We need a self-driving container unloader: a six-axis robot arm on a battery vehicle. It drives over the dock plate into a container, takes the cartons off the stack and sets them on a conveyor, so that our customers' people no longer lift in there by hand. We expect to build 20 a year. Cartons weigh up to 30 kg and are up to 500 mm deep. They stand from the floor layer up to a base height of 1.8 m. On light goods it should do 500 an hour; heavy ones can go slower. One charge should last 5 hours.

The container door is 2,340 wide and 2,280 high. Keep the vehicle under 1.1 m wide, because a person has to get past it on either side. Dock plates slope up to 12.5 %, in both directions of travel, and container floors are twisted. Keep the whole machine under 1,800 kg for the dock plates. It works near people, so the vehicle has to follow ISO 3691-4, including the lying test body of 200 mm. Customers will want other tools later, so the arm ends in an ISO 9409-1-100-6-M8 flange. It's dry and dusty in there, with no washdown.

We have laser cutting, press brakes, welding, milling, turning and gear hobbing, but no gear-tooth grinding. Around us are sand, investment and die casters, forges, moulders, vacuum formers, extruders, printing bureaus, tube benders, coaters and a board assembler.

---

## What the container asks for

The arm has to hold 30 kg far ahead of a vehicle that is narrow enough to walk past. That gives three problems: holding a carton of unknown cardboard, not tipping sideways, and keeping the drive wheels on the ground at a slope change.

The links are 870 and 1,080 long, with the shoulder 150 ahead of J1. The wrist centre therefore reaches 2,100 from J1.

| Choice | Taken | Alternative, and why it loses |
|---|---|---|
| Grip | Cups draw the carton onto two forks | Cups alone: 294 N at 250 ahead puts 63 N on each top-row cup. A perfect seal at 0.6 bar gives 95 N, and cardboard leaks |
| Stance | Four jacks at y ±430 | On its wheels the frame rests on three pivots, about ±120 wide at x = 175. The arm moves the centre of pressure to y = 215 (estimate) |
| Wheels | Drive wheel and rear castor on a rocker each side | Fixed wheels: at the foot of a 12.5 % ramp the drive wheel hangs 0.125 × 845 × 520 / 1,365 = 40 mm in the air |
| Wrist motors | In the elbow, with tubes and belts to the wrist | J5 and J6 motors at the wrist: 10 kg × 1.08 m adds 106 N m to J3, which has none to spare |

## Cups that pull, forks that carry

Twenty 45 mm cups sit on a slide with 400 stroke. Fully out, they stand 29 past the fork tips. Fully in, the forks reach 371 ahead of them, so the centre of a 500 deep carton lies well on the forks. Dragging 30 kg at a friction of 0.5 takes 147 N; the slide gives 450 N. Acetal strips on the forks keep friction low and can be replaced.

## Torque, axis by axis

Estimated masses are: lower arm 95, elbow 100, forearm 40, wrist 30, hand 25 kg. The arm is stretched level with 30 kg on the forks.

| Axis | Needed, N m | Rated / peak |
|---|---|---|
| J1 | 777 kg m² × 2.62 rad/s² = 2,035 | 2,200 / 5,500 |
| J2 | 385 kg m × 9.81 = 3,777 | 3,000 / 7,500 |
| J3 | 147.5 kg m × 9.81 = 1,447 | 1,450 / 4,000 |
| J4 | 331 at most, with the wrist bent | 385 / 960 |
| J5 | 33.7 kg m × 9.81 = 331 | 385 / 960 |
| J6 | carton 200 off centre: 59 | 228 / 570 |

J2 exceeds its rating at full stretch, so the arm may only pass through that pose. Its brake holds 28 × 161 = 4,500 N m. While the cups hold a carton with the slide out, J5 needs about 465 N m and J3 about 1,580, both again only briefly.

A safety monitor limits J1 to 90 deg/s, J2 to 45 and J3 to 90, because the stance sets the pace, not the motors.

## Standing on jacks

With the centre of pressure at x = 175, y = 215, the worst jack carries 15.7 kN × 0.75 × 0.703 = 8.3 kN. If the moving extremes (x = 0, y = 375) came together it would be 12.4 kN, against 12 rated and 18 peak.

The front jacks stand 110 ahead of the frame walls. A 20 × 80 rib under the floor plate takes this back to the wall: 12,400 × 110 / 21,300 = 64 MPa, against a yield of 225. A 126 kg block under the tail holds the rear down.

## Rolling over the dock plate

On 12.5 %, each 250 mm wheel needs 1,947 N / 2 × 0.125 m = 122 N m. The drives give 175 and the brakes 320. The rockers swing 6 degrees, of which a 12.5 % kink takes up to atan(0.125 × 915 / 1,095) = 5.96, so the tolerance of their stops is to be worked out. They keep about 5.2 kN on the drive wheels on the level. Braking nose down leaves about 4.7, with the centre of gravity 0.7 m up (estimates), so they need a friction of 1,947 / 4,700 = 0.41 to stand and (1,947 + 1,600 × 0.45) / 4,700 = 0.57 to stop from 0.3 m/s in 0.1 m. If a dusty plate gives less, the rocker pivots must move toward the drive wheels. Their outer blocks, now 13 behind the tyres, must then go inside the wheels, and the rockers need more swing. The front castors share an axle that swings 2 degrees, so a twisted floor loads both.

## Pieces at 20 a year

| Pieces | Material | Process, and what it asks |
|---|---|---|
| Floor plate, walls, ribs | S235 | Laser cut and welded; threads go straight into the 25 mm floor plate |
| Deck under the arm | S235 | Flame cut, top milled after welding, since welding distorts the seat |
| Cabinet, controller case | DC01 | Laser cut and folded, 2 mm, with clinch nuts |
| Fairings, cowl | ABS | Vacuum formed; 3 degrees of draft |
| Foot, turret | Ductile iron | Sand cast; they sit where weight costs J2 and J3 nothing |
| Lower arm, elbow, forearm, fork, wrist | A356 | Sand cast, with draft and 3 mm of machining stock |
| Spur gears | 42CrMo4 | Hobbed last, from hardened and tempered steel, so no quench distorts teeth that we can't grind |
| Shafts, spacers | C45 | Turned |
| Hand plates, manifold | 6061-T6 | Laser cut and drilled; channels and pockets milled |
| Elbow cover, forearm box, cable duct | PA12 | Powder printed; no tools, and closed shapes are possible |

Motors, reducers, jacks, scanners, battery, inverter, slide and cups are bought. The wrist reducers are smaller than catalogue units of their torque and have to be built to order.

## Lines through six joints

The harness goes up through a 48 bore in J1, past a bow beside J2, and through the hollow lower arm. One air hose and one hybrid cable continue through a sealed tube inside the wrist drives, then in a loop to the hand. That limits J4 and J6 to ±120 degrees; the hand's cable chain limits J5 to ±70.

## Seeing a person on the floor

Four safety scanners look out at 188, under the 200 test body. The bumper tops stop at 177 to leave that slot free. Sides and tail also carry a pressure-sensitive edge.

## Building and opening it

1. Weld and paint the frame, fit running gear and jacks from below, then the bumpers and scanners.
2. Slide in the controller, then fit battery, electrics and cabinet, so that their weight is in place before the arm.
3. Build the arm on the bench, lower it onto a round pin and a diamond pin, and bolt it down.
4. Fit the fairings, then the hand.

Doors open to the electrics, a hatch lies over the arm's plugs, and flat covers over the belts. Three pairs of pieces are reamed together and have to be replaced as sets.

## Check against the brief

- **30 kg:** met on peak torque at every axis; the heating of J2, J3 and J5 to be tested.
- **Depth 500:** met; the carton's centre lies 250 ahead of the cups, and the forks are flat for 331.
- **500 an hour, light goods:** to be tested. Two cartons in under 12 s would give 600; heavy singles give about 300.
- **Base at 1.8 m:** met. With the camera guard at door height the forks stand at 1.99 m.
- **Floor layer:** partly missed. Level forks come no lower than about 108, so the cups alone have to carry the carton, ahead of the forks. At 30 kg that takes all four cup rows, and so a carton at least 310 tall. That lift is to be tested, as a perfect seal gives only 95 / 63 = 1.5 times the pull. Low and heavy cartons must be lifted from above, with the hand pointing down: there a perfect seal gives 20 × 95 = 1,900 N against 294, to be tested too. With the elbow at its highest, 2,065, J5 at 70 degrees and the cups 886 below the wrist, the carton's top comes no higher than 2,065 − 1,080 × sin 20° − 886 = 810, so whether the conveyor lies low enough is to be checked.
- **5 hours:** 14.4 kWh / 2.5 kW = 5.8 h, to be tested.
- **Door:** met; about 2,100 high with the forearm carried level. Nose up on the plate, the camera guard reaches 2,073 + 0.125 × 1,006 = 2,199, against 2,280.
- **Width 1.1 m:** met at 992, which leaves 674 each side in the door.
- **12.5 % slope:** drive and brake torque met, the tyres' grip of 0.57 on a dusty plate to be tested, clearance met. Reversing over a crest uses up to 0.125 × 369 × 726 / 1,095 = 30.6 under the front bumper's sides and 0.125 × 811 × 284 / 1,095 = 26.3 under the wheel skirts, and both end 40 above the floor. A dip to 20 beside the front castors would touch, as the crest uses 20.4 there, and skirts at 28 would keep only 1.7. Whether feet stay clear of the castors and drive wheels is to be checked.
- **Twisted floor:** the front axle follows 2 degrees; how far the floors twist is to be asked of the buyer, and more needs a wider swing.
- **1,800 kg:** met by estimate, 1,600.
- **ISO 3691-4:** scan height met on wheels and level floor, 188 against 200. The jacks can lift it 55 − 40 = 15, to 203, so their drive must stop short of 12; the whole vehicle to be tested.
- **Tool flange:** met, with six M8 on a 100 circle and a 63 centring bore.
- **Dust:** gears and belts are covered, but the fans draw through open slots. Filters aren't in the model yet; the cooling with them is to be worked out.

Weak spots, accepted only where nothing has to change:

- The castors climb steps of only about 3 mm, so dock plates need a ramped lip; whether the customers' have one is to be asked.
- The jack pads need a friction of 0.27, or 0.36 if J1's brake falls at speed (estimates). If a pull test on a dusty floor shows less than 0.36, J1 needs a weaker brake; below 0.27 the monitor's limits must come down too, and the pace with them.
- If the supply fails with the arm upright and J2 at speed, two pads may lift for an instant. A buffered supply must let J1 and J2 stop on their ramps first; its size is to be worked out.
- The front bumper has no pressure edge and relies on the scanners. With the front castors at the top of a 12.5 % plate, these look 188 + 0.125 × 300 = 226 high 300 ahead, over a person lying there, so the front needs an edge or another sensor.
- The hand's hose loop stands 220 beyond the hand on one side, so cartons against that wall are gripped off centre. Below 2 × (355 − 127) = 456 wide they overbalance the forks, so the loop must come within the hand's width, which may cost J6 range.

Open points, not yet in the model that follows:

- These hold up its release: feet near the castors and drive wheels, tyre grip, pad grip, buffered supply, hose loop, front edge, rocker stops, jack lift, floor twist, plate lips, air filters.
- The floor cartons' path does too: it changes no piece only if the lift from above passes its test and the conveyor lies low enough.

design.py (build123d, millimetres) builds the pieces and their assembly, and ends with product, the parts list, where each made piece names the folder of its shop programs. Part 1 of 6:

FILE: design.py
"""Self-driving container unloader: a six-axis arm with a cup-and-fork hand on a battery vehicle. +x is the rear, -y the left side."""
import math
from bisect import bisect
from collections import defaultdict, namedtuple
from functools import cache
from itertools import accumulate

from build123d import *


X, Y, Z = Vector(1, 0, 0), Vector(0, 1, 0), Vector(0, 0, 1)
CUT = Mode.SUBTRACT
CENTRE = [(0, 0)]


def polar(radius, angle, centre=(0, 0)):
    return centre[0] + radius * math.cos(math.radians(angle)), centre[1] + radius * math.sin(math.radians(angle))


def ring(pcd, count, start=0, centre=(0, 0)):
    return [polar(pcd / 2, start + 360 * k / count, centre) for k in range(count)]


def grid(firsts, seconds):
    return [(a, b) for a in firsts for b in seconds]


def both(size, middle=0):
    return middle - size, middle + size


# Screws: ISO 4762, 7380, 10642 and 4026; G1/8 to ISO 228. Cap screws of the arm are grade 12.9; all of arm, hand and wheels are set with thread locker
G18 = 9.73
PITCH = {3: 0.5, 4: 0.7, 5: 0.8, 6: 1, 8: 1.25, G18: 0.907, 10: 1.5, 12: 1.75, 16: 2, 22: 1.5, 40: 1.5}
CLEAR = {3: 3.4, 4: 4.5, 5: 5.5, 6: 6.6, 8: 9, 10: 11, 12: 13.5, 16: 17.5}
SPOT = {4: 8, 5: 10, 6: 11, 8: 15, 10: 18, 12: 20, 16: 26}
CAP_HEAD = {3: 5.5, 4: 7, 5: 8.5, 6: 10, 8: 13, 10: 16, 12: 18, 16: 24}
BUTTON_HEAD = {3: 5.7, 4: 7.6, 5: 9.5, 6: 10.5, 8: 14}
CLINCH = {4: (5.4, 7.9), 5: (6.4, 8.7)}  # self-clinching nuts: shank, body
PANEL_THREAD, PANEL_HOLE = 22, 22.5  # IEC 60947-5-1 panel devices
POWER_THREAD, POWER_HOLE = 40, 40.5  # M40 power plugs
WASHERS = {12: (13, 24, 2.5), 16: (17, 30, 3)}  # ISO 7089, 300 HV, under cap screws that bear on cast aluminium: bore, outside, thickness
PLUG_D, PLUG_THREAD = 10, 15  # grease ports
STOCK = 3  # machining allowance on castings
TIGHT, SNUG, PLAY, LEAD_IN = 0.03, 0.02, 0.1, 0.8  # interference of press fits and of small bearings, clearance of pilots, chamfer of seats

# Axes
DECK_Z, SHOULDER_X, SHOULDER_H = 515, -150, 680
LOWER_ARM, FOREARM, WRIST = 870, 1080, 165
LEAN = 35.5  # of the lower arm, to the rear
J2_RANGE, J3_RANGE = (-105, 140), (-155, 135)  # from the stretched, upright arm
SLIDE_STROKE = 400  # takes the cups 29 past the tips of the forks
# The drives have the bare arm's ratings. On this vehicle the amplifier's safety monitor holds them to these limits, and stops the arm beyond them
WORK_SPEEDS = {"J1": (90, 150), "J2": (45, 90), "J3": (90, 180)}  # deg/s and deg/s2; J3 also keeps the forearm within J2's values against the floor. A pick of two cases takes under 12 s
WORK_RANGES = {"J4": 120, "J5": 70, "J6": 120}  # each way, for the lines in the forearm, the hand's chain and its cable loop; level forks need 90 of J4 and J6 at most
WORK_HEIGHT, GRADE_SPEED = 2300, 0.3  # of the wrist centre, under a container's roof; m/s on a dock plate

# Vehicle frame
NOSE_X, TAIL_X, HALF_WIDTH = -265, 1345, 480
PLATE_X, PLATE_Y, PLATE_Z = (-260, 1338), 470, (145, 170)
DECK_X, DECK_Y, DECK_T, DECK_CORNER = (-260, 240), 340, 35, 18
DECK_UNDER, DECK_STOCK = DECK_Z - DECK_T, 5  # its top is milled flat within 0.2 after welding
LIFTING_HOLES = grid([-191], both(295))
REAR_LIFTING_HOLES = grid([1300], both(205))  # for M16 eye bolts, under the cowl
WALL_Y = (318, 338)
WALL_TOPS = (300, 340, 277)  # behind the pedestal, in the cabinet, under the cowl
SCAN_SLOT = (-90, 292)  # the pedestal's corners are open ahead of and below this point
POST_X, POST_T, POST_Y, CORNER_LAP = (-256, 215), 20, (214, 245), 8
SHELF_X, SHELF_Z = (540, 1020), (280, 300)
RAIL_Y, RAIL_SIZE, RAIL_SCREW = 170, 30, 17
BALLAST_X, BALLAST_Y, BALLAST_T = (870, 1320), 225, 80
BALLAST_BOLTS = grid((920, 1270), both(185))
FRAME_EARTH, CASE_EARTH, MIDDLE_EARTH, INVERTER_EARTH, FOOT_EARTH = (300, -40), (-100, 260), (220, 290), (-40, 270), (295, -60)

# Running gear
# On each side a rocker carries the drive wheel and the rear castor. Its swing follows a change of grade of 12.5 %, and a third of the weight stays on the drive wheels
# Standing on that grade takes 122 N m a wheel: the drives give 175 and the brakes 320. From GRADE_SPEED the tyres stop it downhill in 0.1 m if they grip at 0.57, which is to be tested on a dusty plate
AXLE_X, WHEEL_D, WHEEL_Y, WHEEL_WEB = 715, 250, (350, 420), (372, 387)
WHEEL_BOLTS = ring(70, 6)
WELL_HALF, WELL_Y = 132, 452  # wide enough to draw a wheel off its hub
SEAT_Y, SEAT_BORE, SEAT_TAIL = (262, 302), 100, 45
SEAT_BOLTS = ring(128, 4, 45)
PIVOT, ROCKER_SWING, ROCKER_WINDOW = (895, 100), 6, (1030, 1120, 1285)
SEAT_PIVOT = (PIVOT[0] - AXLE_X, PIVOT[1] - WHEEL_D / 2)
PIN_D, PIN_SEAT_D, PIN_SHOULDER_D, BUSH_D = 30, 35, 42, 34
BLOCK_Y, BLOCK_T, BLOCK_HALF, BLOCK_DROP, BLOCK_SCREWS = (232, 400), 25, 42, 25, both(29)
WHEEL_CABLE, CLIP_X, CLIP_SCREW = (90, 250), (584, 620), 12
GEARBOX_Y, WHEEL_RATIO = 195, 40
CASTOR_X, CASTOR_Y, CASTOR_D, CASTOR_TRAIL, CASTOR_PLATE, PAD_T = (-165, 1200), (262, 375), 100, 35, (67, 62), 20
CASTORS, CASTOR_BOLTS = [(x, s * y) for x, y in zip(CASTOR_X, CASTOR_Y) for s in (-1, 1)], grid(both(52.5), both(47.5))
PAD_Y = (SEAT_Y[1] - CASTOR_Y[1], CASTOR_PLATE[1] + 3)
SWING_T, SWING_ANGLE, SWING_LAND, SWING_GAP, SWING_BLOCK = 60, 2, (90, 140), 6, 35
# The arm works only while the vehicle stands on the jacks at its corners. Within WORK_SPEEDS and WORK_HEIGHT, with 30 kg, all axes at once and their inertia counted,
# the floor's centre of pressure stays within y = 375 and behind x = 0 (at rest y = 215 and x = 175), and the pads need a friction of 0.27; 0.36 if J1's brake falls at speed (2200 N m)
JACK_X, JACK_Y, JACK_CLEAR, JACK_STROKE, JACK_HOLE, JACK_MOTOR = (-200, 1062), 430, 40, 55, 48, (48, 120)
JACKS, JACK_SCREWS, JACK_LEADS, JACK_PORT = grid(JACK_X, both(JACK_Y)), grid(both(38), both(22)), [(-40, 280), (975, 362)], (975, 240)
# The front jacks stand ahead of the frame's walls. A rib under the plate, between castor and jack, takes the load of each back past the wall's end
JACK_RIB_X, JACK_RIB_Y, JACK_RIB_H, JACK_RIB_BELLY, JACK_RIB_TIP = (-245, 200), (358, 378), 80, (-170, 20), 15
JACK_MOTOR_DROP, LEAD_PORT_D = 44, 22

# Bumper band
BAND_T, BAND_Z, BAND_CORNER, SKIRT_Z = 3, (40, 177), 20, 60
BAND_SEAMS, BAND_GAP = (170, 607, 824), 8
CAP_Y, TAB_Y, TAB_W = 462, 80, 70
FRONT_CAP_SCREWS = [(-235, 365), (-110, 440), (130, 440)]
REAR_CAP_SCREWS = [(880, CAP_Y), (1200, CAP_Y), (1315, 280)]
SKIRT_SCREWS, WHEEL_SKIRT_SCREWS = both(170), both(75)
TAB_SCREWS, TAB_REACH = both(22), 18
EDGE_Z, EDGE_T, EDGE_BUTT = (62, 102), 16, 1  # each panel has its own length of safety edge and comes off with it; the lengths are plugged together through the gaps
EDGE_LEAD = (1315, 245)

# Cabinet and covers
SHEET_T = 2
CABINET_Y, CABINET_REAR, CABINET_FOOT = 340, 1028, (400, 278)
CABINET_SLOPE, CABINET_TOP, CABINET_CHAMFER = 21.5, 850, 54
CABINET_SCREWS = grid((450, 720, 980), [292])
LID_FRONT, LID_REAR, LID_SLOPE = (586, 930), 1064, 9.5
LID_SCREWS = [(700, 838), (960, 830)]
DOOR_X, DOOR_Z, DOOR_LAP = (674, 906), (328, 788), 10
HINGE_PIN, DOOR_SWING = (-3, 7), 182.8
DOOR_VENTS, VENT_Z, VENT_PITCH = (694, 806), 667, 12
HINGE_Z, LATCH_AT, KEY_AT = (410, 622), (920, 626), (993, 773)
BEACON_AT, BRIDGE_AT = (90, -120), (105, -238)  # on the lid, from its front edge
BEACON_WALL, BEACON_SCREWS, BRIDGE_SCREWS, BRIDGE_CAMERA = 3, both(60), (-66, 40), (-54, 29)
MIDDLE_X, MIDDLE_Y, MIDDLE_TOP, MIDDLE_R = (342, 536), 270, 735, 25
MIDDLE_SCREWS = grid((365, 505), both(288))
HATCH_X, HATCH_Y, HATCH_LAP, HATCH_SCREWS = (362, 516), 160, 18, grid((371, 507), both(100))  # over the arm's plugs
DECK_BOXES, DECK_BOX, DECK_BOX_H = [(-53, -282), (72, -282)], 100, 194
SKIN_T, SKIN_R, SKIN_DRAFT = 3, 9, 3
FAIRING_Y, FAIRING_Z, FAIRING_KNEE, FAIRING_TOP = 341, 242, 285, (425, 321)
FAIRING_SEAMS, FAIRING_GAP, FAIRING_NOTCH = (200, 609, 888), 3, (15, 4)  # the notches beside the wheel fairing: diameter, centre over the lower edge
POD_X, POD_Z, POD_LAMP = -105, (223, 328, 396), (-84, 459, 278)
FAIRING_POSTS, FAIRING_POST_Z, FAIRING_POST_L = (65, 130, 237, 572, 632, 865, 915, 1250), 262, HALF_WIDTH - SKIN_T - WALL_Y[1]
COWL_X, COWL_Y, COWL_Z, COWL_TOP, COWL_SLOPE, COWL_R = (1030, 1345), 338, 280, 846, 11, 62
COWL_T, COWL_SCREWS, COWL_STOP, STAY_T = 5, grid(both(150), (330, 640)), (1230, 200), 12
FAN_Z, FAN_D, FAN_T, FAN_SCREWS, GRILLE_PITCH, GRILLE_HOLE = 500, 166, 51, grid(both(78), both(78)), 15, 11  # in the cowl's rear wall
SCANNER_X, SCANNER_SCREWS = -5, grid(both(35), [280])
SCAN_WINDOW = (178, 198)  # all four scanners hang head down and scan at 188: over the bumper, and under the 200 of ISO 3691-4's lying test piece
NOSE_SCANNER_AT, REAR_SCANNER_AT = (-222, -270), (1312, 0)  # their heads; the first looks across the nose, where the controller shades the side scanners
END_SCANNER_Z, END_SCANNER_SCREWS, END_SCANNER_FOOT, SCANNER_STAND, SCANNER_LUG_Z = (222, 272), both(16), 10, 46, 312
SOCKET_SCREWS, WALL_PORTS = grid([-205], (355, 405)), [(-205, 380), (-5, 250), (-70, 300), JACK_PORT]

# Controller
CASE_X, CASE_Y, CASE_Z = (-245, 255), 210, (200, 478)
CASE_SCREWS, HOOD_SCREWS = grid(both(RAIL_Y), [211]), grid((-190, 5, 200), [216])
DUCT_Z, DUCT_WINDOW, DUCT_LAP, DUCT_GAP = 390, (188, 50), 8, 3  # cables and cooling air go through it to the inverter
INTAKE_PITCH, INTAKE_COUNT, INTAKE_Z = 24, 16, (243, 288)
STOP_AT, MODE_AT, LAMPS_AT, MAIN_AT, PORT_AT = (-160, 428), (-25, 432), grid((-70, -110), [432]), (172, 412), (-78, 353)
OPTION_Y, OPTION_Z, OPTION_SCREWS = (5, 130), (330, 402), grid((14, 121), [366])  # the cover of the option bay
BRAKE_BOARD, BRAKE_BOARD_AT, BOARD_T, STANDOFF_H = (130, 70), (-85, -125), 1.6, 8
HAND_BOARD, BOARD_INSET = (70, 56), 5

# Electrical and vacuum units: length, width, height, screw, place, a narrow unit's rows of screws
PANEL_X, PANEL_Y, PANEL_Z, PANEL_T = (600, 1015), 296, 640, 3
PANEL_SCREWS = grid((650, 985), both(308))
Unit = namedtuple("Unit", "length width height screw at rows", defaults=[[0]])
UNITS = {
    "Battery": Unit(410, 530, 300, 8, [(780, 0)]),
    "Inverter": Unit(130, 420, 300, 8, [(445, 0)]),
    "Vacuum pump": Unit(170, 330, 210, 8, [(1150, -88)]),
    "Vacuum tank": Unit(170, 170, 420, 8, [(1150, 168)]),
    "Vision computer": Unit(190, 200, 90, 5, [(745, 185)]),
    "Wheel drive": Unit(130, 70, 120, 5, [(720, 30), (720, -55)]),
    "Converter": Unit(160, 90, 60, 5, [(735, -200)]),
    "Safety controller": Unit(90, 110, 100, 5, [(940, 230)]),
    "Network switch": Unit(90, 50, 90, 5, [(940, 130)]),
    "Contactor": Unit(70, 60, 80, 5, [(940, -110), (940, -25)]),
    "Main fuse": Unit(90, 40, 45, 5, [(940, -220)]),
    "Fuse block": Unit(90, 70, 45, 5, [(940, 55)]),
    "Battery isolator": Unit(70, 44, 60, 5, [(770, -270)]),
    "Precharge relay": Unit(60, 36, 40, 5, [(940, -266)]),
    "Branch fuses": Unit(90, 40, 45, 5, [(940, -170)]),
    "Jack drive": Unit(130, 50, 90, 5, [(720, -122)]),
    "Servo amplifier": Unit(210, 190, 220, 4, [(100, 45)]),
    "Power unit": Unit(170, 90, 200, 4, [(100, -110)]),
    "Motion computer": Unit(90, 150, 170, 4, [(-95, 60)]),
    "Fan tray": Unit(30, 280, 110, 4, [(-205, 0)]),
    "Brake relay": Unit(70, 45, 80, 4, [(-95, -52)]),
    "Braking resistor": Unit(265, 60, 64, 4, [(75, 172)], both(23)),  # its screws straddle the rail
}
PLATE_UNITS, PANEL_UNITS, CASE_UNITS = list(UNITS)[1:4], list(UNITS)[4:16], list(UNITS)[16:]
UNIT_EAR, UNIT_FOOT = 9, 4

# Servo motors: flange, pilot and shaft to the usual 176, 130 and 100 frames
Servo = namedtuple("Servo", "square pcd bolt pilot shaft reach key flange body brake cap length plug box")
LARGE = Servo(176, 200, 12, 114.3, 35, 85, 10, 20, 168, 190, 92, 252, 50, 56)
MEDIUM = Servo(130, 145, 8, 110, 24, 45, 8, 12, 140, 155, 80, 195, 22, 29)
SMALL = Servo(100, 115, 6, 95, 19, 45, 6, 10, 120, 132, 70, 165, 18, 23)
KEY_RISE = {5: 2, 6: 2.5, 8: 3, 10: 3}  # DIN 6885, above the shaft
PILOT_H = 3

# Spur pairs and reducers
Pair = namedtuple("Pair", "module pinion wheel")
J1_PAIR, J3_PAIR, J4_PAIR, TUBE_PAIR = Pair(3, 22, 86), Pair(2.5, 32, 76), Pair(2, 38, 80), Pair(2, 22, 48)
BACKLASH, MITRE_BACKLASH = 0.08, 0.2
RATIO = {"J1": 35, "J2": 161, "J3": 63, "J4": 51, "J5": 50, "J6": 31}


def centres(pair):
    return pair.module * (pair.pinion + pair.wheel) / 2


# Foot and turret; heights above the deck
FOOT_D, FOOT_H, FOOT_WALL, FOOT_SEAT = 376, 215, 14, 207
LUG_REACH, LUG_W, LUG_H = 278, 120, 40
FOOT_BOLTS = [polar(242, 45 + 90 * k + turn) for k in range(4) for turn in both(7)]
FOOT_BOX_X, FOOT_BOX_Y, FOOT_BOX_H = 330, 128, 196
CONNECTOR_SCREWS, ENCODER_BATTERY_AT, BATTERY_SCREWS = grid(both(112), (22, 100, 178)), (30, 54), both(30)
POWER_PLUGS = {"J1": (-60, 132), "J2": (0, 132), "J3": (60, 132), "wrist": (-62, 72)}
SMALL_PLUGS = {"encoders": (-10, 88), "hand": (26, 88), "air": (62, 88)}
FOOT_DOWELS, FOOT_DOWEL, DIAMOND_LAND = ring(424, 2, 45), (12, 40), 4  # a round pin and a diamond pin
FOOT_BOSS, J1_STOP_HOLES = (250, -70), [polar(210, a) for a in (-45, -30)]  # for the block and the dog that narrow J1's range on site
J1_ZERO, J4_ZERO, J5_ZERO = [polar(222, 20)], [(-102, 0)], [(-43, 0)]  # holes in line for the pins that set the zeros; J2 and J3 are set at their stops, J6 by its dowel
J1_CARRIER_D, J1_CASE_D, J1_PILOT_D, J1_FACE, J1_TOP = 250, 340, 284, 272, 300
J1_CARRIER_BOLTS, J1_GEAR_BOLTS, J1_TUBE_BOLTS = ring(200, 12), ring(100, 6), ring(84, 4)
J1_TUBE_D, J1_GEAR_H, J1_SEAL_D, J1_WEB = 56, (308, 330), 72, 178
J1_MOTOR_ANGLE, PAD_H, PAD_SIZE = -35, 400, 196
J1_MOTOR_AT = polar(centres(J1_PAIR), J1_MOTOR_ANGLE)
J1_CASE_BOLTS = ring(312, 8, J1_MOTOR_ANGLE + 22.5)
RING_D, RING_H = 470, (270, 350)
RING_POCKETS = [(-6, 7), (33, 99), (125, 247), (273, 292)]
COLUMN_ROWS = [(340, -212, 42, -100, 66), (430, -210, 38, -80, 60), (550, -252, 20, -57, 54), (680, -284, -16, -50, 50)]  # height, x from, to, y from, to
COLUMN_WALL, COLUMN_ROOF, J2_STOP_Y = 15, 515, (30, 96)
CHEEK_D, CHEEK_Y, CHEEK_FLANGE_D, RECESS_D = 296, -55, 332, 256
J2_MOTOR_Y, J2_FACE, J2_PILOT_D, J2_CASE_D, J2_CARRIER_D, J2_SEAT = -10, 72, 262, 325, 245, 135
J2_CASE_BOLTS, J2_CARRIER_BOLTS = ring(296, 16, 11.25), ring(190, 12)
TURRET_WINDOW, WINDOW_BORE, TURRET_PLUGS, J2_CABLE_WAY, J2_CABLE_BORE = (-12, 415), 70, [(100, 60), (0, -122)], (-150, -32), 32
FOOT_PINS, FOOT_DRAINS, TURRET_DRAINS, GATE_FLAT = ring(484, 4, 45), ring(292, 8, 22.5), [polar(205, a) for a in (20, 112, -100)], (0, 310)
GUARD_PLATE_Y, GUARD_PLATE_T, GUARD_PLATE_R, GUARD_PLATE_X, GUARD_PLATE_SCREWS = 322, 6, 135, (-92, 40), grid((-60, 10), [200])
GUARD_PLATE_AT = (SHOULDER_X + 40, SHOULDER_H)  # it covers the harness's bow from the clamp into J2
FOOT_LOOP, FOOT_LOOP_H = 112, 70  # the harness's slack loop round J1: half its width, and its level
J2_PLUGS = [polar(108, a) for a in (90, -70)]
CLAMP_AT, CLAMP_SCREWS, CLAMP_GAP = (-18, 500), grid(both(36), [0]), (58, 14.5)
GROMMETS = {"Grommet": (56, 4, 44), "Lid grommet": (20, 2, 14), "Top grommet": (24, 8, 18), "Back grommet": (30, 16, 24)}  # hole, wall, bore

# Lower arm: along it, across from, to, y from, to, fullness, parting
ARM_PARTING, ARM_WALL, ARM_TOP = 178, 11, 272
ARM_ROWS = [(s, -half, half, near, far, 7, ARM_PARTING) for s, half, near, far in [
    (-176, 176, 104, 230), (20, 175, 104, 232), (125, 137, 114, 242), (250, 102, 134, 259), (380, 90, 146, 268), (500, 97, 147, 269), (620, 113, 144, 267), (760, 123, 141, 260), (850, 124, 140, 255), (994, 124, 140, 255)]]
ARM_ENDS = dict(start=(176, "z"), end=(124, "z"), draft=2.5)
Hub = namedtuple("Hub", "at boss near web far opening lid")
SHOULDER_HUB, ELBOW_HUB = Hub(0, 322, 101, 160, 236, 232, 280), Hub(LOWER_ARM, 220, 138, 175, 266, 166, 204)
ARM_LID_T, ARM_LUG, LUG_HALF, ARM_SECTOR, ARM_SECTOR_Z = 4, (178, 254), 16, (150, 243, 13), 122
ARM_RIB_END, ARM_RIB_HALF = 325, 9
ARM_PADS, ARM_PAD_Z = [((55, -169), (175, -126)), ((540, -105), (650, -119))], (166, 222)  # flats on the front edge: along, across
DOG_Z, DOG_SCREWS = (68, SHOULDER_HUB.near), grid((194, 240), [0])
BUFFER_D, BUFFER_H, ARM_BUFFER, ELBOW_BUFFERS = 30, 18, (217, 85), [polar(162, 186.2), polar(162, 154.8)]

# Elbow; x from J3, z from the forearm's axis: x, y from, to, z from, to
ELBOW_WIDEST, ELBOW_FULLNESS = -30, (4.5, 2.9)
ELBOW_ROWS = [(-203, -168, 116, -128, 118), (-160, -175, 114, -140, 126), (-119, -179, 112, -152, 131), (-40, -181, 111, -180, 134), (50, -181, 110, -202, 133), (130, -179, 110, -205, 128), (261, -179, 110, -205, 128)]
ELBOW_DOME, ELBOW_SEAM, ELBOW_SPLIT, ELBOW_FRONT, COVER_T = 112, -119, 50, -200, 3
ELBOW_BOLTS, ELBOW_DOWELS, ELBOW_GRIP, ELBOW_SPOT = grid([65], both(112)) + grid([94], both(86)), grid([66], both(76)), 40, 25
SMALL_DIAMOND = (8, 20, 2, 0.03)  # diameter, length, land and play of the pins that clock the gear case and the hand
COVER_SCREWS = [(135, 112), (170, -187), (-70, -154)]
COVER_SLOTS = [(-4, -106, 20), (-66, -106, 20), (82, -98, 42), (-152, -92, 48), (120, -40, 110), (-190, -10, 130)]  # z, x from, to
J3_FACE, J3_PILOT_D, J3_CASE_D, J3_CARRIER_D, J3_SEAT = 112, 200, 240, 170, 150
ARM_SEATS = (SHOULDER_HUB, J2_CARRIER_D, J2_SEAT), (ELBOW_HUB, J3_CARRIER_D, J3_SEAT)
J3_CASE_BOLTS, J3_CARRIER_BOLTS, J3_GEAR_BOLTS = ring(220, 16, 11.25), ring(130, 12), ring(76, 6)
J3_GEAR_Y, J3_TUBE_D, J3_PLATE_T, J3_SEAL, J3_PLUGS = (56, 78), 48, 12, (50, 62, 7), grid([160], both(24))
J3_MOTOR_AT = (centres(J3_PAIR), 0)
J3_PLATE_SCREWS = [polar(109, a) for a in (55, 100, 150, -150, -100, -55)] + grid([210], both(30))
J3_PLATE_DOWELS, PLATE_DOWEL = [(-64, -90), (150, 76)], (6, 20)  # they hold the gears' centre distance, and the cable tube in its seal
JUNCTION_AT, JUNCTION_HALF = (60, -150), 22
GEAR_PLUG_AT, GEAR_PLUG_Z = (-150, -15), (-155, 136)
J4_RING_X, J4_SEAT, J4_CASE_D, J4_RING_D, J4_PILOT_D = (-247, -222), -196, 156, 190, 120
J4_RING_BOLTS, J4_CASE_BOLTS, J4_GEAR_BOLTS, NOSE_BOLTS = ring(178, 12, 15), ring(136, 12), ring(76, 6), ring(208, 12, 15)
NOSE_D, NOSE_PILOT_D, NOSE_T = 224, 170, 12
GEAR_X, GEAR_W, GEAR_ROOM = {"J4": -178, "J5": -163, "J6": -148}, 13, (-181, -131)
GEAR_POCKETS = [(-102, -86, 44), (-94, 76, 32)]
WRIST_MOTOR_ANGLES = {"J4": 180, "J5": 102, "J6": -102}
WRIST_MOTORS = {axis: polar(centres(J4_PAIR if axis == "J4" else TUBE_PAIR), angle) for axis, angle in WRIST_MOTOR_ANGLES.items()}

# Forearm and wrist; x from the wrist centre
FORK_END, FORK_HALF, FORK_SIDE, FORK_TAPER = 480, 82, 110, 3
FORK_GAP, FORK_THROAT, FORK_WALL, FORK_PILOT_D = 66, 185, 80, 110
TUBE_D, TUBE_WALL, TUBE_FLANGE = 162, 7, 14
FORK_BOLTS = grid(both(96), both(42))
SIDE_COVER_T, SIDE_COVER_SCREWS = 4, grid((90, 200, 330), both(70)) + [(463, 0)]
CROSS_X = {"J5": 392, "J6": 276}  # for belts of 984 and 752
BELT_ROOM_R = 63
BELT_ROOM_X = (-BELT_ROOM_R, CROSS_X["J5"] + BELT_ROOM_R)
HUB_D, HUB_FACE, HUB_BOLTS, CROSS_PILOT_D, WRIST_PILOT_D = 122, 86, ring(110, 4), 96, 70
SHAFT_START = {"Cross": 38, "Wrist": 18}
SHAFT_D, SHAFT_END, PULLEY_D, BELT_Y, BELT_T = 17, 106, 62, (89.5, 104.5), 3
IDLER_X, IDLER_D, IDLER_T, IDLER_TRAVEL, IDLER_SCREWS = 130, 54, 6, 26, grid(both(36), [0])  # the travel takes up 3.9 of J5's belt and 4.9 of J6's; tolerance and stretch need 1.7
IDLER_AT = (0, PULLEY_D / 2 - IDLER_D / 2 - 0.05)
Mitre = namedtuple("Mitre", "module teeth face bore hub back key")
MITRES = {"J5 tube mitre": Mitre(3, 30, 14, 50, 68, 62, 6), "J5 cross mitre": Mitre(3, 30, 14, SHAFT_D, 46, 61, 5), "J6 tube mitre": Mitre(2, 30, 10, 30, 46, 46, 6),
          "J6 cross mitre": Mitre(2, 30, 10, SHAFT_D, 36, 61, 5), "Wrist mitre": Mitre(2, 22, 8, SHAFT_D, 32, 37, 5)}
BEARINGS = {"6003": (17, 35, 10), "6806": (30, 42, 7), "6810": (50, 65, 7)}
OUTER_TUBE, INNER_TUBE, TUBE_BEARINGS, LINER_D = (424, 930), (298, 945), (472, 823), 20
# The hand's lines pass the greased rooms inside the liner and the duct, which are sealed to each other and turn with the forearm
LINER_X, LINER_SEAL = (276, FOREARM + ELBOW_SEAM + 4), (30, 7)
DUCT_R, DUCT_BORE, DUCT_WALL, DUCT_SOCKET, DUCT_TOP = 30, (19, 12), 3, (264, 294), 76
SPACERS, COLLAR_D = {"J5": (50.5, 54), "J6": (30.5, 33)}, 20
FLAT_KEY, SHAFT_KEY = (6, 4, 11), (5, 5, 14)  # DIN 6885: width, height, length
J5_PILOT_D, J5_CASE_D, J5_CARRIER_D, J5_SEAT = 110, 134, 100, 42
J5_FLANGE = (77, 83)  # sunk in the fork, so that its screw heads stay 1.5 under the belt
J5_CASE_BOLTS, J5_CARRIER_BOLTS = ring(122, 12), ring(84, 12, 15)
WRIST_D, WRIST_Y, J6_FACE, J6_CASE_D, J6_SNOUT_D, J6_OUTPUT = 112, (-62, 45), -108, 118, 52, -145
J6_COLLAR = (24, 42.5)  # diameter, up to
J6_CASE_BOLTS, J6_OUTPUT_BOLTS = ring(106, 8, 22.5), ring(44, 12)
TOOL_D, TOOL_PILOT_D, TOOL_BOLTS, TOOL_DOWEL = 125, 63, ring(100, 6), [polar(50, 90)]  # ISO 9409-1-100-6-M8
TOOL_FLOOR = WRIST - 13  # the screw heads stay under the 7 deep centring recess
FORK_PLUGS, LOOP_CLIPS, LOOP_LANES = ((250, 26), (330, 0)), grid((200, 330), [70]), ((10, -18), (9, -33))  # lanes: diameter, and height from the clip's screw
BOX_X, BOX_Y, BOX_Z, BOX_WALL = (336, 548), 50, (98, 194), 4
BOX_SCREWS, BOX_PORT, BOX_PAD, FORK_PAD = grid((415, 462), both(58)), (384, 0), 88, (192, 275)
BOX_OUTLETS, BOX_PORT_D, BOX_LANES = grid([520], (128, 164)), 25, ((10, -4.5), (7, 5.5))
DUCT_WAY = [(212, 0), (212, 2 * DUCT_R), (296, 2 * DUCT_R), (342, 43), (BOX_PORT[0], 43)]  # its corners, over the J6 mitres
TERMINALS_X, TERMINALS_Y, TERMINALS_Z, TERMINALS_SCREWS = (400, 490), 22, (122, 172), grid((412, 478), [147])  # on the box's far wall
BOX_LID_SCREWS, BOX_PORTS, BOX_PLUG = grid(both(41), (107, 185)), [(486, 134), (526, 150)], (385, 146)
BEARING_SEAT = BEARINGS["6810"][1] - TIGHT
SEATS = {SEAT_BORE, PIN_SEAT_D, BUSH_D, J1_CARRIER_D, J1_PILOT_D, J1_SEAL_D, J2_PILOT_D, J2_CARRIER_D, J3_PILOT_D, J3_CARRIER_D, J3_TUBE_D, NOSE_PILOT_D, J4_PILOT_D, FORK_PILOT_D, CROSS_PILOT_D, WRIST_PILOT_D,
         J5_PILOT_D, J5_CARRIER_D, J6_SNOUT_D, BEARING_SEAT, LINER_SEAL[0], LARGE.pilot, MEDIUM.pilot, SMALL.pilot}

# Hand; x and z from the tool flange
HAND_Y, CHEEK_T, ADAPTER_T, BACK_T = 127, 8, 22, 16
HAND_TOP, TINE_Z, TINE_X, TINE_Y, TINE_TIP = (72, 80), (-157, -120), (-692, -167), 45, (40, 22)
HAND_WINDOWS, WINDOW_D = [(-153, 35), (-82, 35), (-187, -23), (-117, -23)], 48
TOP_SCREWS, BACK_SCREWS, TINE_SCREWS = (-165, -94, -46), (-14, 47), (-185, -245, -430, -620)
BACK_DOWELS, BACK_TOP_SCREWS = (-36, 66), (-95, 0, 95)  # the dowels carry the load's moment
HAND_HUB_X, HAND_HUB_Y, HAND_HUB_H, HAND_HUB_SCREWS = (-200, -150), 48, 28, grid([-185], both(56))
TIES, TIE_T, TIE_SCREWS, ACTUATOR_SCREWS = (-215, -615), 5, grid(both(15), both(70)), grid(both(15), both(18))
STRIP_SCREWS, STRIP_T, STRIP_LEAD = (-215, -420, -625), 4, (3.5, 30)  # the strip's bevel carries on the fork's ramp: height, angle
SENSOR_AT, SENSOR_SIZE, SENSOR_SCREWS = (TINE_X[0] + 24, TINE_Z[0] + 9), (32, 9, 16), both(10)  # wholly under the ramp
CUP_PITCH, CUP_D, CUP_L, CUP_MIDDLE = 50, 45, 38, -13
CUPS = grid([CUP_PITCH * k for k in range(-2, 3)], [CUP_MIDDLE + CUP_PITCH * (k - 1.5) for k in range(4)])
MANIFOLD_X, MANIFOLD_Y, MANIFOLD_H, MANIFOLD_LID = (-283, -267), 124, 100, 8
CHANNEL_W, CHANNEL_DEEP, ANGLE_SIZE, ANGLE_T, ANGLE_Y = 12, 6, 80, 10, 34
MANIFOLD_SCREWS = grid((-117, -25, 117), (-106, -13, 80))
CHAIN_MIDDLE = -94  # so far out, the chain's bend clears the fork all round J6
MANIFOLD_PORTS, CARRIAGE_SCREWS = grid(both(8, CHAIN_MIDDLE), [-88]), grid(both(25), (-68, -46))
ACTUATOR_X, SLIDER_X, SLIDER_TOP, SLIDER_SCREWS = (-660, -45), (-250, -180), -115, grid((-235, -200), both(18))
CHAIN_Y, CHAIN_Z, CHAIN_T, CHAIN_BEND, CHAIN_END, CHAIN_BRACKET = both(15, CHAIN_MIDDLE), (-195, -73), 30, 44, -326, 30
CHAIN_SCREWS, CHAIN_TOP_SCREWS = grid([CHAIN_END - 13], both(8, CHAIN_MIDDLE)), grid(both(21, CHAIN_MIDDLE), [-64])
BACK_PORT, TOP_PORT = (92, 20), (-100, 0)
TRAY_Z, TRAY_T, TRAY_POSTS = -209, 5, grid((-229, -182), both(117))
CAMERA_X, CAMERA_Y, CAMERA_Z, BRACKET_T = (-238, -176), 80, (108, 154), 6
BRACKET_SCREWS, CAMERA_SCREWS, VALVE_SCREWS = grid([-160], both(40)), grid([-222], both(30)), grid((-130, -70), both(75))
GUARD_X, GUARD_Y, GUARD_Z, GUARD_D, GUARD_R = -246, 108, (96, 166), 8, 20


# Features. Across X points are (y, z), across Y (x, z), across Z (x, y).

def spot(way, at, point):
    p, q = point[:2]
    return Vector(at, p, q) if way.X else Vector(p, at, q) if way.Y else Vector(p, q, at)


def across(axis, at=0):
    return Plane.YZ.offset(at) if axis.X else Plane.XZ.offset(-at) if axis.Y else Plane.XY.offset(at)


def frame(origin, z=Z, x=None):
    return Location(Plane(origin, x_dir=x or (Y if abs(Vector(z).X) > 0.9 else X), z_dir=z))


def outline(points):
    """A face through corners (p, q) or (p, q, radius)."""
    edges, turns = [], []
    for before, corner, after in zip([points[-1], *points], points, [*points[1:], points[0]]):
        here = Vector(*corner[:2])
        back, on = (Vector(*before[:2]) - here).normalized(), (Vector(*after[:2]) - here).normalized()
        radius, half = corner[2] if len(corner) > 2 else 0, math.radians(back.get_angle(on)) / 2
        reach = radius / math.tan(half)
        turns.append((here + back * reach, radius and here + (back + on).normalized() * (radius / math.sin(half) - radius), here + on * reach))
    for (start, middle, end), following in zip(turns, [*turns[1:], turns[0]]):
        if (end - start).length > 1e-6:
            edges.append(Edge.make_three_point_arc(start, middle, end))
        if (following[0] - end).length > 1e-6:
            edges.append(Edge.make_line(end, following[0]))
    return Face(Wire(edges))


def oblong(first, second, radius=0):
    (a, b), (c, d) = first, second
    return [(a, c, radius), (b, c, radius), (b, d, radius), (a, d, radius)]


def mirrored(points):
    """A half outline closed by its image across the first axis."""
    return [*points, *((p, -q, *r) for p, q, *r in points[::-1])]


def either_side(points):
    """A half outline closed by its image across the second axis."""
    return [*points, *((-p, *rest) for p, *rest in points[::-1])]


def prism(axis, span, *outlines, mode=Mode.ADD, taper=0):
    way = axis * math.copysign(1, span[1] - span[0])
    extrude([across(axis, span[0]) * outline(o) for o in outlines], abs(span[1] - span[0]), dir=way, taper=taper, mode=mode)


def block(xs, ys, zs, radius=0, mode=Mode.ADD):
    prism(Z, zs, oblong(xs, ys, radius), mode=mode)


def boss(way, at, points, d, length, mode=Mode.ADD, draft=0):
    with Locations(*[frame(spot(way, at, p), way) for p in points]):
        foot = (Align.CENTER, Align.CENTER, Align.MIN)
        if draft:
            Cone(d / 2, d / 2 - length * math.tan(math.radians(draft)), length, align=foot, mode=mode)
        else:
            Cylinder(d / 2, length, align=foot, mode=mode)


def drill(way, at, points, d, depth):
    boss(way, at, points, d, depth, CUT)


def clear(way, at, points, size, depth, sunk=0):
    """Clearance holes for screws, counterbored if the heads are sunk."""
    drill(way, at, points, CLEAR[size], depth)
    if sunk:
        drill(way, at, points, SPOT[size], sunk)


def countersink(way, at, points, size, depth):
    clear(way, at, points, size, depth)
    with Locations(*[frame(spot(way, at, p), way) for p in points]):
        Cone(1.12 * size, size / 2, 0.62 * size, align=(Align.CENTER, Align.CENTER, Align.MIN), mode=CUT)


def tap(way, at, points, size, depth):
    """Blind threads, drilled two pitches deeper."""
    drill(way, at, points, size, depth)
    drill(way, at, points, round(size - PITCH[size], 1), depth + 2 * PITCH[size])


def grease_port(way, at, points, depth):
    drill(way, at, points, PLUG_D, PLUG_THREAD)
    drill(way, at, points, PLUG_D - PITCH[PLUG_D], depth)


def machine(cuts):
    """Machined faces and seats: way in, level, centre, diameter or two sides, depth, and the diameter of a spigot left standing."""
    for way, at, centre, size, depth, *spigot in cuts:
        if isinstance(size, tuple):
            face = across(way, at) * outline(oblong(both(size[0] / 2, centre[0]), both(size[1] / 2, centre[1])))
        else:
            plane = Plane(spot(way, at, centre), z_dir=way)
            face = Face(Wire.make_circle(size / 2, plane), [Wire.make_circle(d / 2, plane) for d in spigot])
        extrude(face, depth, dir=way, mode=CUT)
        if size in SEATS:
            boss(way, at, [centre], size + 2 * LEAD_IN, LEAD_IN, CUT, 45)


def lathe(start, outside, inside=(), edge=0.5):
    """A round body about Z from steps (diameter, up to z); its outer corners are chamfered."""
    def stairs(steps):
        return [(d / 2, z) for (d, end), begin in zip(steps, [start, *(z for _, z in steps)]) for z in (begin, end)]
    corners, points = [Vector(*p) for p in stairs(outside) + stairs(inside or [(0, outside[-1][1])])[::-1]], []
    for before, here, after in zip([corners[-1], *corners], corners, [*corners[1:], corners[0]]):
        a, b = before - here, after - here
        size = min(edge, 0.4 * a.length, 0.4 * b.length) if here.X and b.cross(a).Z > 0 else 0
        points += [here + a.normalized() * size, here + b.normalized() * size] if size >= 0.25 else [here]
    revolve(Plane.XZ * outline([(p.X, p.Y) for p in points]), Axis.Z)


def bent(path, t, radius=None):
    """The section of a bent sheet that lies to the left of a path; a corner may carry its own inner radius."""
    points, near, far = [Vector(*p[:2]) for p in path], [], []
    lefts = [Z.cross(b - a).normalized() for a, b in zip(points, points[1:])]
    for given, p, a, b in zip(path, points, [lefts[0], *lefts], [*lefts, lefts[-1]]):
        q, turn = p + (a + b) * (t / (1 + a.dot(b))), a.cross(b).Z
        inner = given[2] if len(given) > 2 else radius or t
        near.append((p.X, p.Y, (inner + t * (turn > 0)) * (abs(turn) > 1e-6)))
        far.append((q.X, q.Y, (inner + t * (turn < 0)) * (abs(turn) > 1e-6)))
    return near + far[::-1]


def ribbon(path, width, radius):
    """A band about a path whose corners have this radius."""
    points, edges = [Vector(*p) for p in path], []
    lefts = [Z.cross(b - a).normalized() for a, b in zip(points, points[1:])]
    for half in both(width / 2):
        corners = [(p + (a + b) * (half / (1 + a.dot(b))), a.cross(b).Z) for p, a, b in zip(points, [lefts[0], *lefts], [*lefts, lefts[-1]])]
        edges.append([(q.X, q.Y, (radius - half * math.copysign(1, turn)) * (abs(turn) > 1e-6)) for q, turn in corners])
    return edges[0] + edges[1][::-1]


def pan(plane, corners, t, flanges):
    """A sheet on a plane, drawn anticlockwise to its outer corners; flanges {side: (angle, length)} fold toward the plane's normal."""
    points, count = [Vector(*c) for c in corners], len(corners)
    ways = [(b - a).normalized() for a, b in zip(points, [*points[1:], points[0]])]
    backs = [2 * t * math.tan(math.radians(flanges[k][0] / 2)) if k in flanges else 0 for k in range(count)]
    flat = [points[k] + (ways[k] * backs[k - 1] - ways[k - 1] * backs[k]) / ways[k - 1].cross(ways[k]).Z for k in range(count)]
    extrude(plane * outline([(p.X, p.Y) for p in flat]), t, dir=plane.z_dir)
    for k, (angle, length) in flanges.items():
        a, b = flat[k] + ways[k] * (t * ((k - 1) % count in flanges)), flat[(k + 1) % count] - ways[k] * (t * ((k + 1) % count in flanges))
        end = plane.location * Plane(a, x_dir=ways[k].cross(Z), z_dir=-ways[k]).location
        section = outline(bent([(0, 0), (backs[k], 0), polar(length, angle, (backs[k], 0))], t))
        extrude(section.moved(end), (b - a).length, dir=plane.from_local_coords(ways[k]) - plane.origin)


def facetted(faces, radius, wall=0):
    """A convex body behind planes (point, outward direction) with round edges, or the room inside its wall."""
    with BuildPart() as core:
        Box(6000, 6000, 6000)
        for point, way in faces:
            way = Vector(way).normalized()
            split(bisect_by=Plane(Vector(point) - way * radius, z_dir=way), keep=Keep.BOTTOM)
        offset(amount=radius - wall, kind=Kind.ARC)
    return core.part


def flank(module, teeth, thin, count=5):
    """An involute flank from root to tip, as (radius, angle from the tooth's middle)."""
    pitch, pressure = module * teeth / 2, math.radians(20)
    base, root = pitch * math.cos(pressure), pitch - 1.25 * module
    def half(radius):
        lean = math.acos(min(base / radius, 1))
        return math.degrees((math.pi * module / 2 - thin) / (2 * pitch) + math.tan(pressure) - pressure - math.tan(lean) + lean)
    return [(r := root + 2.25 * module * k / (count - 1), half(r)) for k in range(count)]


def teeth(module, count, span):
    """Cuts spur teeth into a blank; one tooth is centred on +X."""
    side, step = flank(module, count, BACKLASH, 6), 360 / count
    left, right = [polar(r, a) for r, a in side], [polar(r, step - a) for r, a in side]
    out = [polar(side[-1][0] + module, a) for a in (side[-1][1], step - side[-1][1])]
    gap = Face(Wire([Edge.make_spline(left), *Wire.make_polygon([left[-1], *out, right[-1]], close=False).edges(), Edge.make_spline(right[::-1]), Edge.make_line(right[0], left[0])]))
    extrude([Pos(0, 0, span[0]) * Rot(0, 0, k * step) * gap for k in range(count)], span[1] - span[0], dir=Z, mode=CUT)


def keyway(bore, width, span, rise=None):
    block((0, bore / 2 + (rise or KEY_RISE[width]) + 0.3), both(width / 2), span, mode=CUT)


def key_seat(d, key, z):
    width, height, length = key
    prism(X, (d / 2 - height / 2, d), oblong(both(width / 2), both(length / 2, z), width / 2), mode=CUT)


# Lofted bodies

def section(x, y0, y1, z0, z1, n, mid, slope, side):
    """The outline across X at x: y0 to y1 wide at height mid, z0 to z1 high. n: 2 an ellipse, 3 full, 6 nearly square; (above, below) if they differ. Both halves lean in from mid by slope, the draft."""
    y, half, edges = (y0 + y1) / 2, (y1 - y0) / 2, []
    for high, power in zip((z1 - mid, z0 - mid), n if isinstance(n, tuple) else (n, n)):
        if abs(high) < 1e-6:
            edges.append(Edge.make_line((x, y1, mid), (x, y0, mid)))
            continue
        lean = min(slope * abs(high), 0.6 * half)
        turns = [k * math.pi / 400 for k in range(401)]
        rise = [abs(math.sin(t)) ** (2 / power) if 0 < k < 400 else 0 for k, t in enumerate(turns)]
        fine = [Vector(x, y + (half - lean * r) * math.copysign(abs(math.cos(t)) ** (2 / power), math.cos(t)), mid + high * r) for t, r in zip(turns, rise)]
        run = [0, *accumulate((b - a).length for a, b in zip(fine, fine[1:]))]
        spots = [(bisect(run, s := run[-1] * k / 12) - 1, s) for k in range(1, 12)]
        points = [fine[0], *(fine[i] + (fine[i + 1] - fine[i]) * ((s - run[i]) / (run[i + 1] - run[i])) for i, s in spots), fine[-1]]
        ways = [Vector(0, -lean, way * high).normalized() * (run[-1] / 12) for way in (1, -1)]
        edges.append(Edge.make_spline(points, ways, parameters=list(range(13)), scale=False))
    return Wire([edges[side < 0], Edge.make_line((x, y0, mid), (x, y1, mid))] if side else edges)

def rounded(s, depth, how):
    """Rows that close the end s over depth: a "dome", a barrel about "y" or "z" (which narrows at its tip, for draft), or "flat" with an edge of that radius."""
    x, y0, y1, z0, z1, n, mid = s
    y, out = (y0 + y1) / 2, []
    for f in (0.12, 0.2, 0.3, 0.4, 0.5, 0.6, 0.7, 0.8, 0.87, 0.93, 0.97, 0.99, 1):
        fy, fz = {"dome": (f, f), "y": (1, f), "z": (f, 1 - (1 - f) ** 4 * 1.3), "flat": (1, 1)}[how]
        edge = abs(depth) * (1 - f) * (how == "flat")
        out.append((x + depth * (1 - math.sqrt(1 - f * f)), y + (y0 - y) * fy + edge, y + (y1 - y) * fy - edge, mid + (z0 - mid) * fz + edge, mid + (z1 - mid) * fz - edge, n, mid))
    return out


def even(rows):
    """Rows at even steps, on curves that pass through the given ones and never overshoot them: a loft through uneven sections bulges."""
    flat = [(*r[:5], *(r[5] if isinstance(r[5], tuple) else (r[5], r[5])), r[6]) for r in rows]
    steps = [math.hypot(b[0] - a[0], max(abs(v - u) for u, v in zip(a[1:5], b[1:5]))) for a, b in zip(flat, flat[1:])]
    rates = [[(v - u) / h for u, v in zip(a, b)] for a, b, h in zip(flat, flat[1:], steps)]
    slopes = [rates[0], *([2 * p * q / (p + q) if p * q > 0 else 0 for p, q in zip(a, b)] for a, b in zip(rates, rates[1:])), rates[-1]]
    out, count = [], min(max(round(sum(steps) / 15), 20), 40)
    for i in range(count):
        s, k = i * sum(steps) / (count - 1), 0
        while k < len(steps) - 1 and s > steps[k]:
            s, k = s - steps[k], k + 1
        t, h = s / steps[k], steps[k]
        r = [(1 + 2 * t) * (1 - t) ** 2 * a + t * (1 - t) ** 2 * h * p + t * t * (3 - 2 * t) * b + t * t * (t - 1) * h * q for a, b, p, q in zip(flat[k], flat[k + 1], slopes[k], slopes[k + 1])]
        out.append((*r[:5], (r[5], r[6]), r[7]))
    return out


def laid(rows, wall, start, end, past):
    rows = [(*r[:5], r[5] if len(r) > 5 else 2.5, r[6] if len(r) > 6 else (r[3] + r[4]) / 2) for r in rows]
    if wall:
        slope = lambda k, i: (rows[min(k + 1, len(rows) - 1)][i] - rows[max(k - 1, 0)][i]) / (rows[min(k + 1, len(rows) - 1)][0] - rows[max(k - 1, 0)][0])
        rows = [(r[0], *(r[i] + wall * math.hypot(1, slope(k, i)) * (1 if i % 2 else -1) for i in range(1, 5)), *r[5:]) for k, r in enumerate(rows)]
    for way, how in ((1, start), (-1, end)):
        first, rest = (rows[0], rows[1:]) if way > 0 else (rows[-1], rows[-2::-1])
        first = (first[0] + way * (wall if how else -past * bool(wall)), *first[1:])
        rows = ((rounded(first, way * max(how[0] - wall, 1), how[1]) if how else [first]) + rest)[::way]
    return even(rows)


def body(rows, wall=0.0, start=None, end=None, side=0, past=1.0, draft=1.5, at=Plane.XY):
    """A smooth solid along X through rows (x, y0, y1, z0, z1, n, mid); n and mid may be left off; mid = z0 (a flat bottom) is for solid bodies with square or dome ends only.
    start, end: (depth, "dome", "y", "z" or "flat") closes that end inside the first or last x, round or with an edge radius, and the next row lies further in than depth; None cuts it square and leaves it open.
    With wall: the room inside, which runs past an open end. side: 1 or -1 gives only what lies above or below mid; a room then reaches 1 past it, so that a half shell is the one less the other. at: where X, Y and Z lie."""
    rows = [(*r[:6], r[6] - side * bool(wall)) for r in laid(rows, wall, start, end, past)]
    near = [(rows[max(k - 1, 0)], rows[min(k + 1, len(rows) - 1)]) for k in range(len(rows))]
    steep = [min(math.hypot(1, max(abs(b[1] - a[1]), abs(b[2] - a[2])) / (b[0] - a[0])), 4) for a, b in near]
    return Solid.make_loft([at * section(*r, math.tan(math.radians(draft)) * s, side) for r, s in zip(rows, steep)])


# Threads of the bought units: way in, level, points, size, depth

def motor_bolts(servo, centre=(0, 0)):
    return ring(servo.pcd, 4, 45, centre)


def mitre_screw(gear):
    return (gear.module * (gear.teeth / 2 + 1.1) + gear.back - 1) / 2


PANEL_DEVICES = ("Stop button", "Key switch", "Pilot lamp", "Corner lamp", "Roof camera", "Port plug", "Main switch", "Service port", "Beacon body", "Hand plug", "Hose union")
THREADS = {
    "Wheel gearbox case": [(Z, GEARBOX_Y, motor_bolts(SMALL), SMALL.bolt, 16), (-Z, SEAT_Y[0], SEAT_BOLTS, 8, 18)],
    "Wheel gearbox output": [(-Z, WHEEL_WEB[0], WHEEL_BOLTS, 10, 24)],
    "Fairing post": [(-Z, FAIRING_POST_L, CENTRE, 6, 14)],
    "Scanner": [(Y, 0, SCANNER_SCREWS, 5, 12)],
    "Panel nut": [(Z, 0, CENTRE, PANEL_THREAD, 6)],
    "Power nut": [(Z, 0, CENTRE, POWER_THREAD, 6)],
    "Cowl fan": [(-X, 0, FAN_SCREWS, 5, 12)],
    **dict.fromkeys(("Large rotor", "Slew rotor"), [(-Z, LARGE.reach, CENTRE, 8, 22)]),
    "J1 reducer carrier": [(Z, FOOT_SEAT, J1_CARRIER_BOLTS, 12, 26)],
    "J1 reducer input": [(-Z, J1_GEAR_H[0], J1_GEAR_BOLTS, 6, 12.8)],
    "J2 reducer carrier": [(-Z, J2_SEAT, J2_CARRIER_BOLTS, 16, 28)],
    "J3 reducer carrier": [(-Z, J3_SEAT, J3_CARRIER_BOLTS, 12, 24)],
    "J3 reducer input": [(Z, J3_GEAR_Y[1], J3_GEAR_BOLTS, 6, 14)],
    "J4 reducer case": [(-Z, J4_SEAT, J4_CASE_BOLTS, 6, 14)],
    "J4 reducer output": [(Z, J4_RING_X[0], J4_RING_BOLTS, 6, 18)],
    "J4 reducer input": [(-Z, GEAR_X["J4"], J4_GEAR_BOLTS, 6, 14)],
    "J6 reducer output": [(-Z, PILOT_H - J6_OUTPUT, J6_OUTPUT_BOLTS, 6, 15)],
    "Encoder battery": [(-X, 0, grid(BATTERY_SCREWS, [0]), 4, 10)],
    "Cable clamp": [(-Y, 0, CLAMP_SCREWS, 5, 16)],
    "Box terminals": [(-Y, BOX_Y - BOX_WALL, TERMINALS_SCREWS, 4, 10)],
    **dict.fromkeys(("Pulley", "Plain pulley"), [(X, -PULLEY_D / 2, [(0, sum(BELT_Y) / 2)], 5, (PULLEY_D - SHAFT_D) / 2 + 1)]),
    "Actuator body": [(Z, TINE_Z[0], [(x + p, q) for x in TIES for p, q in ACTUATOR_SCREWS], 5, 13)],
    "Actuator slider": [(-Z, SLIDER_TOP, SLIDER_SCREWS, 5, 10)],
    "Camera": [(Z, HAND_TOP[1] + BRACKET_T, CAMERA_SCREWS, 5, 12)],
    **{name: [(X, -gear.hub / 2, [(0, mitre_screw(gear))], 5, (gear.hub - gear.bore) / 2 + 1)] for name, gear in MITRES.items()},
}
STUDS = {"Fairing post": (6, 12), "Buffer": (8, 12), "Idler stud": (6, IDLER_T), "Suction cup": (G18, 8), "Hose fitting": (G18, 5.5), **dict.fromkeys(PANEL_DEVICES, (PANEL_THREAD, 14)),
         **dict.fromkeys(("Motor plug", "Wrist plug"), (POWER_THREAD, 14))}  # size and length, below z = 0


def threads(name):
    for hole in THREADS[name]:
        drill(*hole)


# Vehicle frame: one weldment

def unit_holes(name):
    unit = UNITS[name]
    return grid(both(unit.length / 2 + UNIT_EAR), both(unit.width / 2 - 15) if unit.width > 100 else unit.rows)


def unit_screws(*names):
    return [(x + p, y + q) for name in names for x, y in UNITS[name].at for p, q in unit_holes(name)]


def nut_holes(way, at, points, size, depth):
    drill(way, at, points, CLINCH[size][0], depth)


def sides(points):
    return [(x, y * s) for x, y in points for s in (1, -1)]


def skirt_middles():
    return [(a + b) / 2 for a, b in zip(BAND_SEAMS, BAND_SEAMS[1:])]


def tab_places():
    return [(NOSE_X + BAND_T + TAB_REACH, 1), (TAIL_X - BAND_T - TAB_REACH, -1)]


def clip_screws():
    return sides(grid(CLIP_X, [WHEEL_CABLE[0] + CLIP_SCREW]))


def swing_blocks():
    return both(SWING_BLOCK + BLOCK_T / 2, CASTOR_X[0])


def block_screws():
    return sides(grid([PIVOT[0] + p for p in BLOCK_SCREWS], [y + BLOCK_T / 2 for y in BLOCK_Y])) + grid(swing_blocks(), BLOCK_SCREWS)


def rear_scanner_screws():
    return grid([REAR_SCANNER_AT[0] - SCANNER_STAND], END_SCANNER_SCREWS)


def spread(centres, points):
    return [(x + p, y + q) for x, y in centres for p, q in points]


def make_main_plate():
    (front, rear), (under, top), t = PLATE_X, PLATE_Z, PLATE_Z[1] - PLATE_Z[0]
    with BuildPart() as plate:
        prism(Z, PLATE_Z, mirrored([(front, PLATE_Y - 25), (front + 25, PLATE_Y), (rear - 25, PLATE_Y), (rear, PLATE_Y - 25)]))
        well = [(-70, 24), (70, 24), (70, 235), (WELL_HALF, 235), (WELL_HALF, WELL_Y), (-WELL_HALF, WELL_Y), (-WELL_HALF, 235), (-70, 235)]
        prism(Z, PLATE_Z, *([(AXLE_X + x, y * s, 12) for x, y in well] for s in (1, -1)), mode=CUT)
        (neck, pad, end), inner, step, outer = ROCKER_WINDOW, SEAT_Y[0] - 7, SEAT_Y[1] + 8, CASTOR_Y[1] + CASTOR_PLATE[1] + 10
        window = [(neck, inner), (end, inner), (end, outer), (pad, outer), (pad, step), (neck, step)]
        prism(Z, PLATE_Z, *([(x, y * s, 6) for x, y in window] for s in (1, -1)), mode=CUT)
        neck, pad, (inner, outer) = SWING_T / 2 + SWING_GAP, CASTOR_PLATE[0] + SWING_GAP, (CASTOR_Y[0] + y for y in PAD_Y)
        window = [(neck, SWING_LAND[1] + 10), (neck, inner - SWING_GAP), (pad, inner - SWING_GAP), (pad, outer + SWING_GAP)]
        prism(Z, PLATE_Z, *([(CASTOR_X[0] + x, y * s, 6) for x, y in either_side(window)] for s in (1, -1)), mode=CUT)
        drill(-Z, top, block_screws(), 10, t)
        drill(-Z, top, JACKS, JACK_HOLE, t)
        drill(-Z, top, spread(JACKS, JACK_SCREWS), 8, t)
        drill(-Z, top, [*sides(JACK_LEADS), EDGE_LEAD], 20, t)
        skirts = [(x + p, CAP_Y) for x, holes in zip(skirt_middles(), (SKIRT_SCREWS, WHEEL_SKIRT_SCREWS)) for p in holes]
        tabs = [(x, TAB_Y + q) for x, _ in tab_places() for q in TAB_SCREWS]
        drill(-Z, top, sides(FRONT_CAP_SCREWS + REAR_CAP_SCREWS + skirts + tabs) + MIDDLE_SCREWS, 5, t)
        drill(-Z, top, [FRAME_EARTH], 6, t)
        drill(-Z, top, BALLAST_BOLTS + REAR_LIFTING_HOLES, 16, t)
        drill(-Z, top, unit_screws(*PLATE_UNITS), 8, t)
        drill(-Z, top, rear_scanner_screws(), 5, t)
    return plate.part


def make_frame_wall():
    t, floor, (low, high, tail), (slot_x, slot_z) = WALL_Y[1] - WALL_Y[0], PLATE_Z[1], WALL_TOPS, SCAN_SLOT
    front, back = POST_X[0] + POST_T, POST_X[1] + POST_T
    arch = [(AXLE_X - 70, floor), (AXLE_X - 50, floor + 32, 20), (AXLE_X + 50, floor + 32, 20), (AXLE_X + 70, floor)]
    over_pad = [(ROCKER_WINDOW[1] - 10, floor), (ROCKER_WINDOW[1] - 10, floor + 45, 15), (1290, floor + 45)]
    with BuildPart() as wall:
        prism(Y, (0, t), [(slot_x, floor), *arch, *over_pad, (1290, tail), (SHELF_X[1] + 4, tail, 10), (SHELF_X[1] + 4, high), (SHELF_X[0] + 40, high), (SHELF_X[0], low, 10),
                          (back, low, 10), (back, DECK_UNDER), (front, DECK_UNDER), (front, slot_z), (slot_x, slot_z, 15)])
        drill(Y, 0, CABINET_SCREWS + SOCKET_SCREWS, 5, t)
        drill(Y, 0, WALL_PORTS, LEAD_PORT_D, t)
        drill(Y, 0, grid(FAIRING_POSTS, [FAIRING_POST_Z]), 6, t)
        clear(Y, 0, [(SCANNER_X + x, z) for x, z in SCANNER_SCREWS], 5, t)
    return wall.part


def make_jack_rib():
    """Fillet-welded all round; the jack's lead goes through it."""
    (front, rear), t, top = JACK_RIB_X, JACK_RIB_Y[1] - JACK_RIB_Y[0], PLATE_Z[0]
    with BuildPart() as rib:
        prism(Y, (0, t), [(front, top), (front, top - JACK_RIB_TIP), *((x, top - JACK_RIB_H, 40) for x in JACK_RIB_BELLY), (rear, top - JACK_RIB_TIP), (rear, top)])
        drill(Y, 0, [(JACK_LEADS[0][0], top - JACK_MOTOR_DROP)], LEAD_PORT_D, t)
    return rib.part


def make_pedestal_post():
    inner, leg = POST_Y
    with BuildPart() as post:
        prism(X, both(POST_T / 2), [(inner, PLATE_Z[1]), (leg, PLATE_Z[1]), (leg, SCAN_SLOT[1], 15), (WALL_Y[0], SCAN_SLOT[1]), (WALL_Y[0], DECK_UNDER), (inner, DECK_UNDER)])
    return post.part


def make_pedestal_corner():
    with BuildPart() as corner:
        prism(X, both(POST_T / 2), oblong((POST_Y[0], WALL_Y[0] + CORNER_LAP), (SCAN_SLOT[1], DECK_UNDER)))
        tap(-X, POST_T / 2, grid([y - NOSE_SCANNER_AT[1] for y in END_SCANNER_SCREWS], [SCANNER_LUG_Z]), 5, 12)
    return corner.part


def make_deck():
    (front, rear), c = DECK_X, DECK_CORNER
    with BuildPart() as deck:
        prism(Z, (-DECK_T, 0), mirrored([(front, DECK_Y - c), (front + c, DECK_Y), (rear - c, DECK_Y), (rear, DECK_Y - c)]))
        drill(-Z, 0, FOOT_BOLTS + LIFTING_HOLES, 16, DECK_T)
        drill(-Z, 0, FOOT_DOWELS, FOOT_DOWEL[0], FOOT_DOWEL[1] / 2 + 2)
        tap(-Z, 0, [(x + p, y) for x, y in DECK_BOXES for p in both(25)], 6, 14)
    return deck.part


def make_shelf():
    t = SHELF_Z[1] - SHELF_Z[0]
    with BuildPart() as shelf:
        block(SHELF_X, both(WALL_Y[0]), SHELF_Z)
        drill(Z, SHELF_Z[0], unit_screws("Battery"), 8, t)
        drill(Z, SHELF_Z[0], PANEL_SCREWS + clip_screws(), 5, t)
    return shelf.part
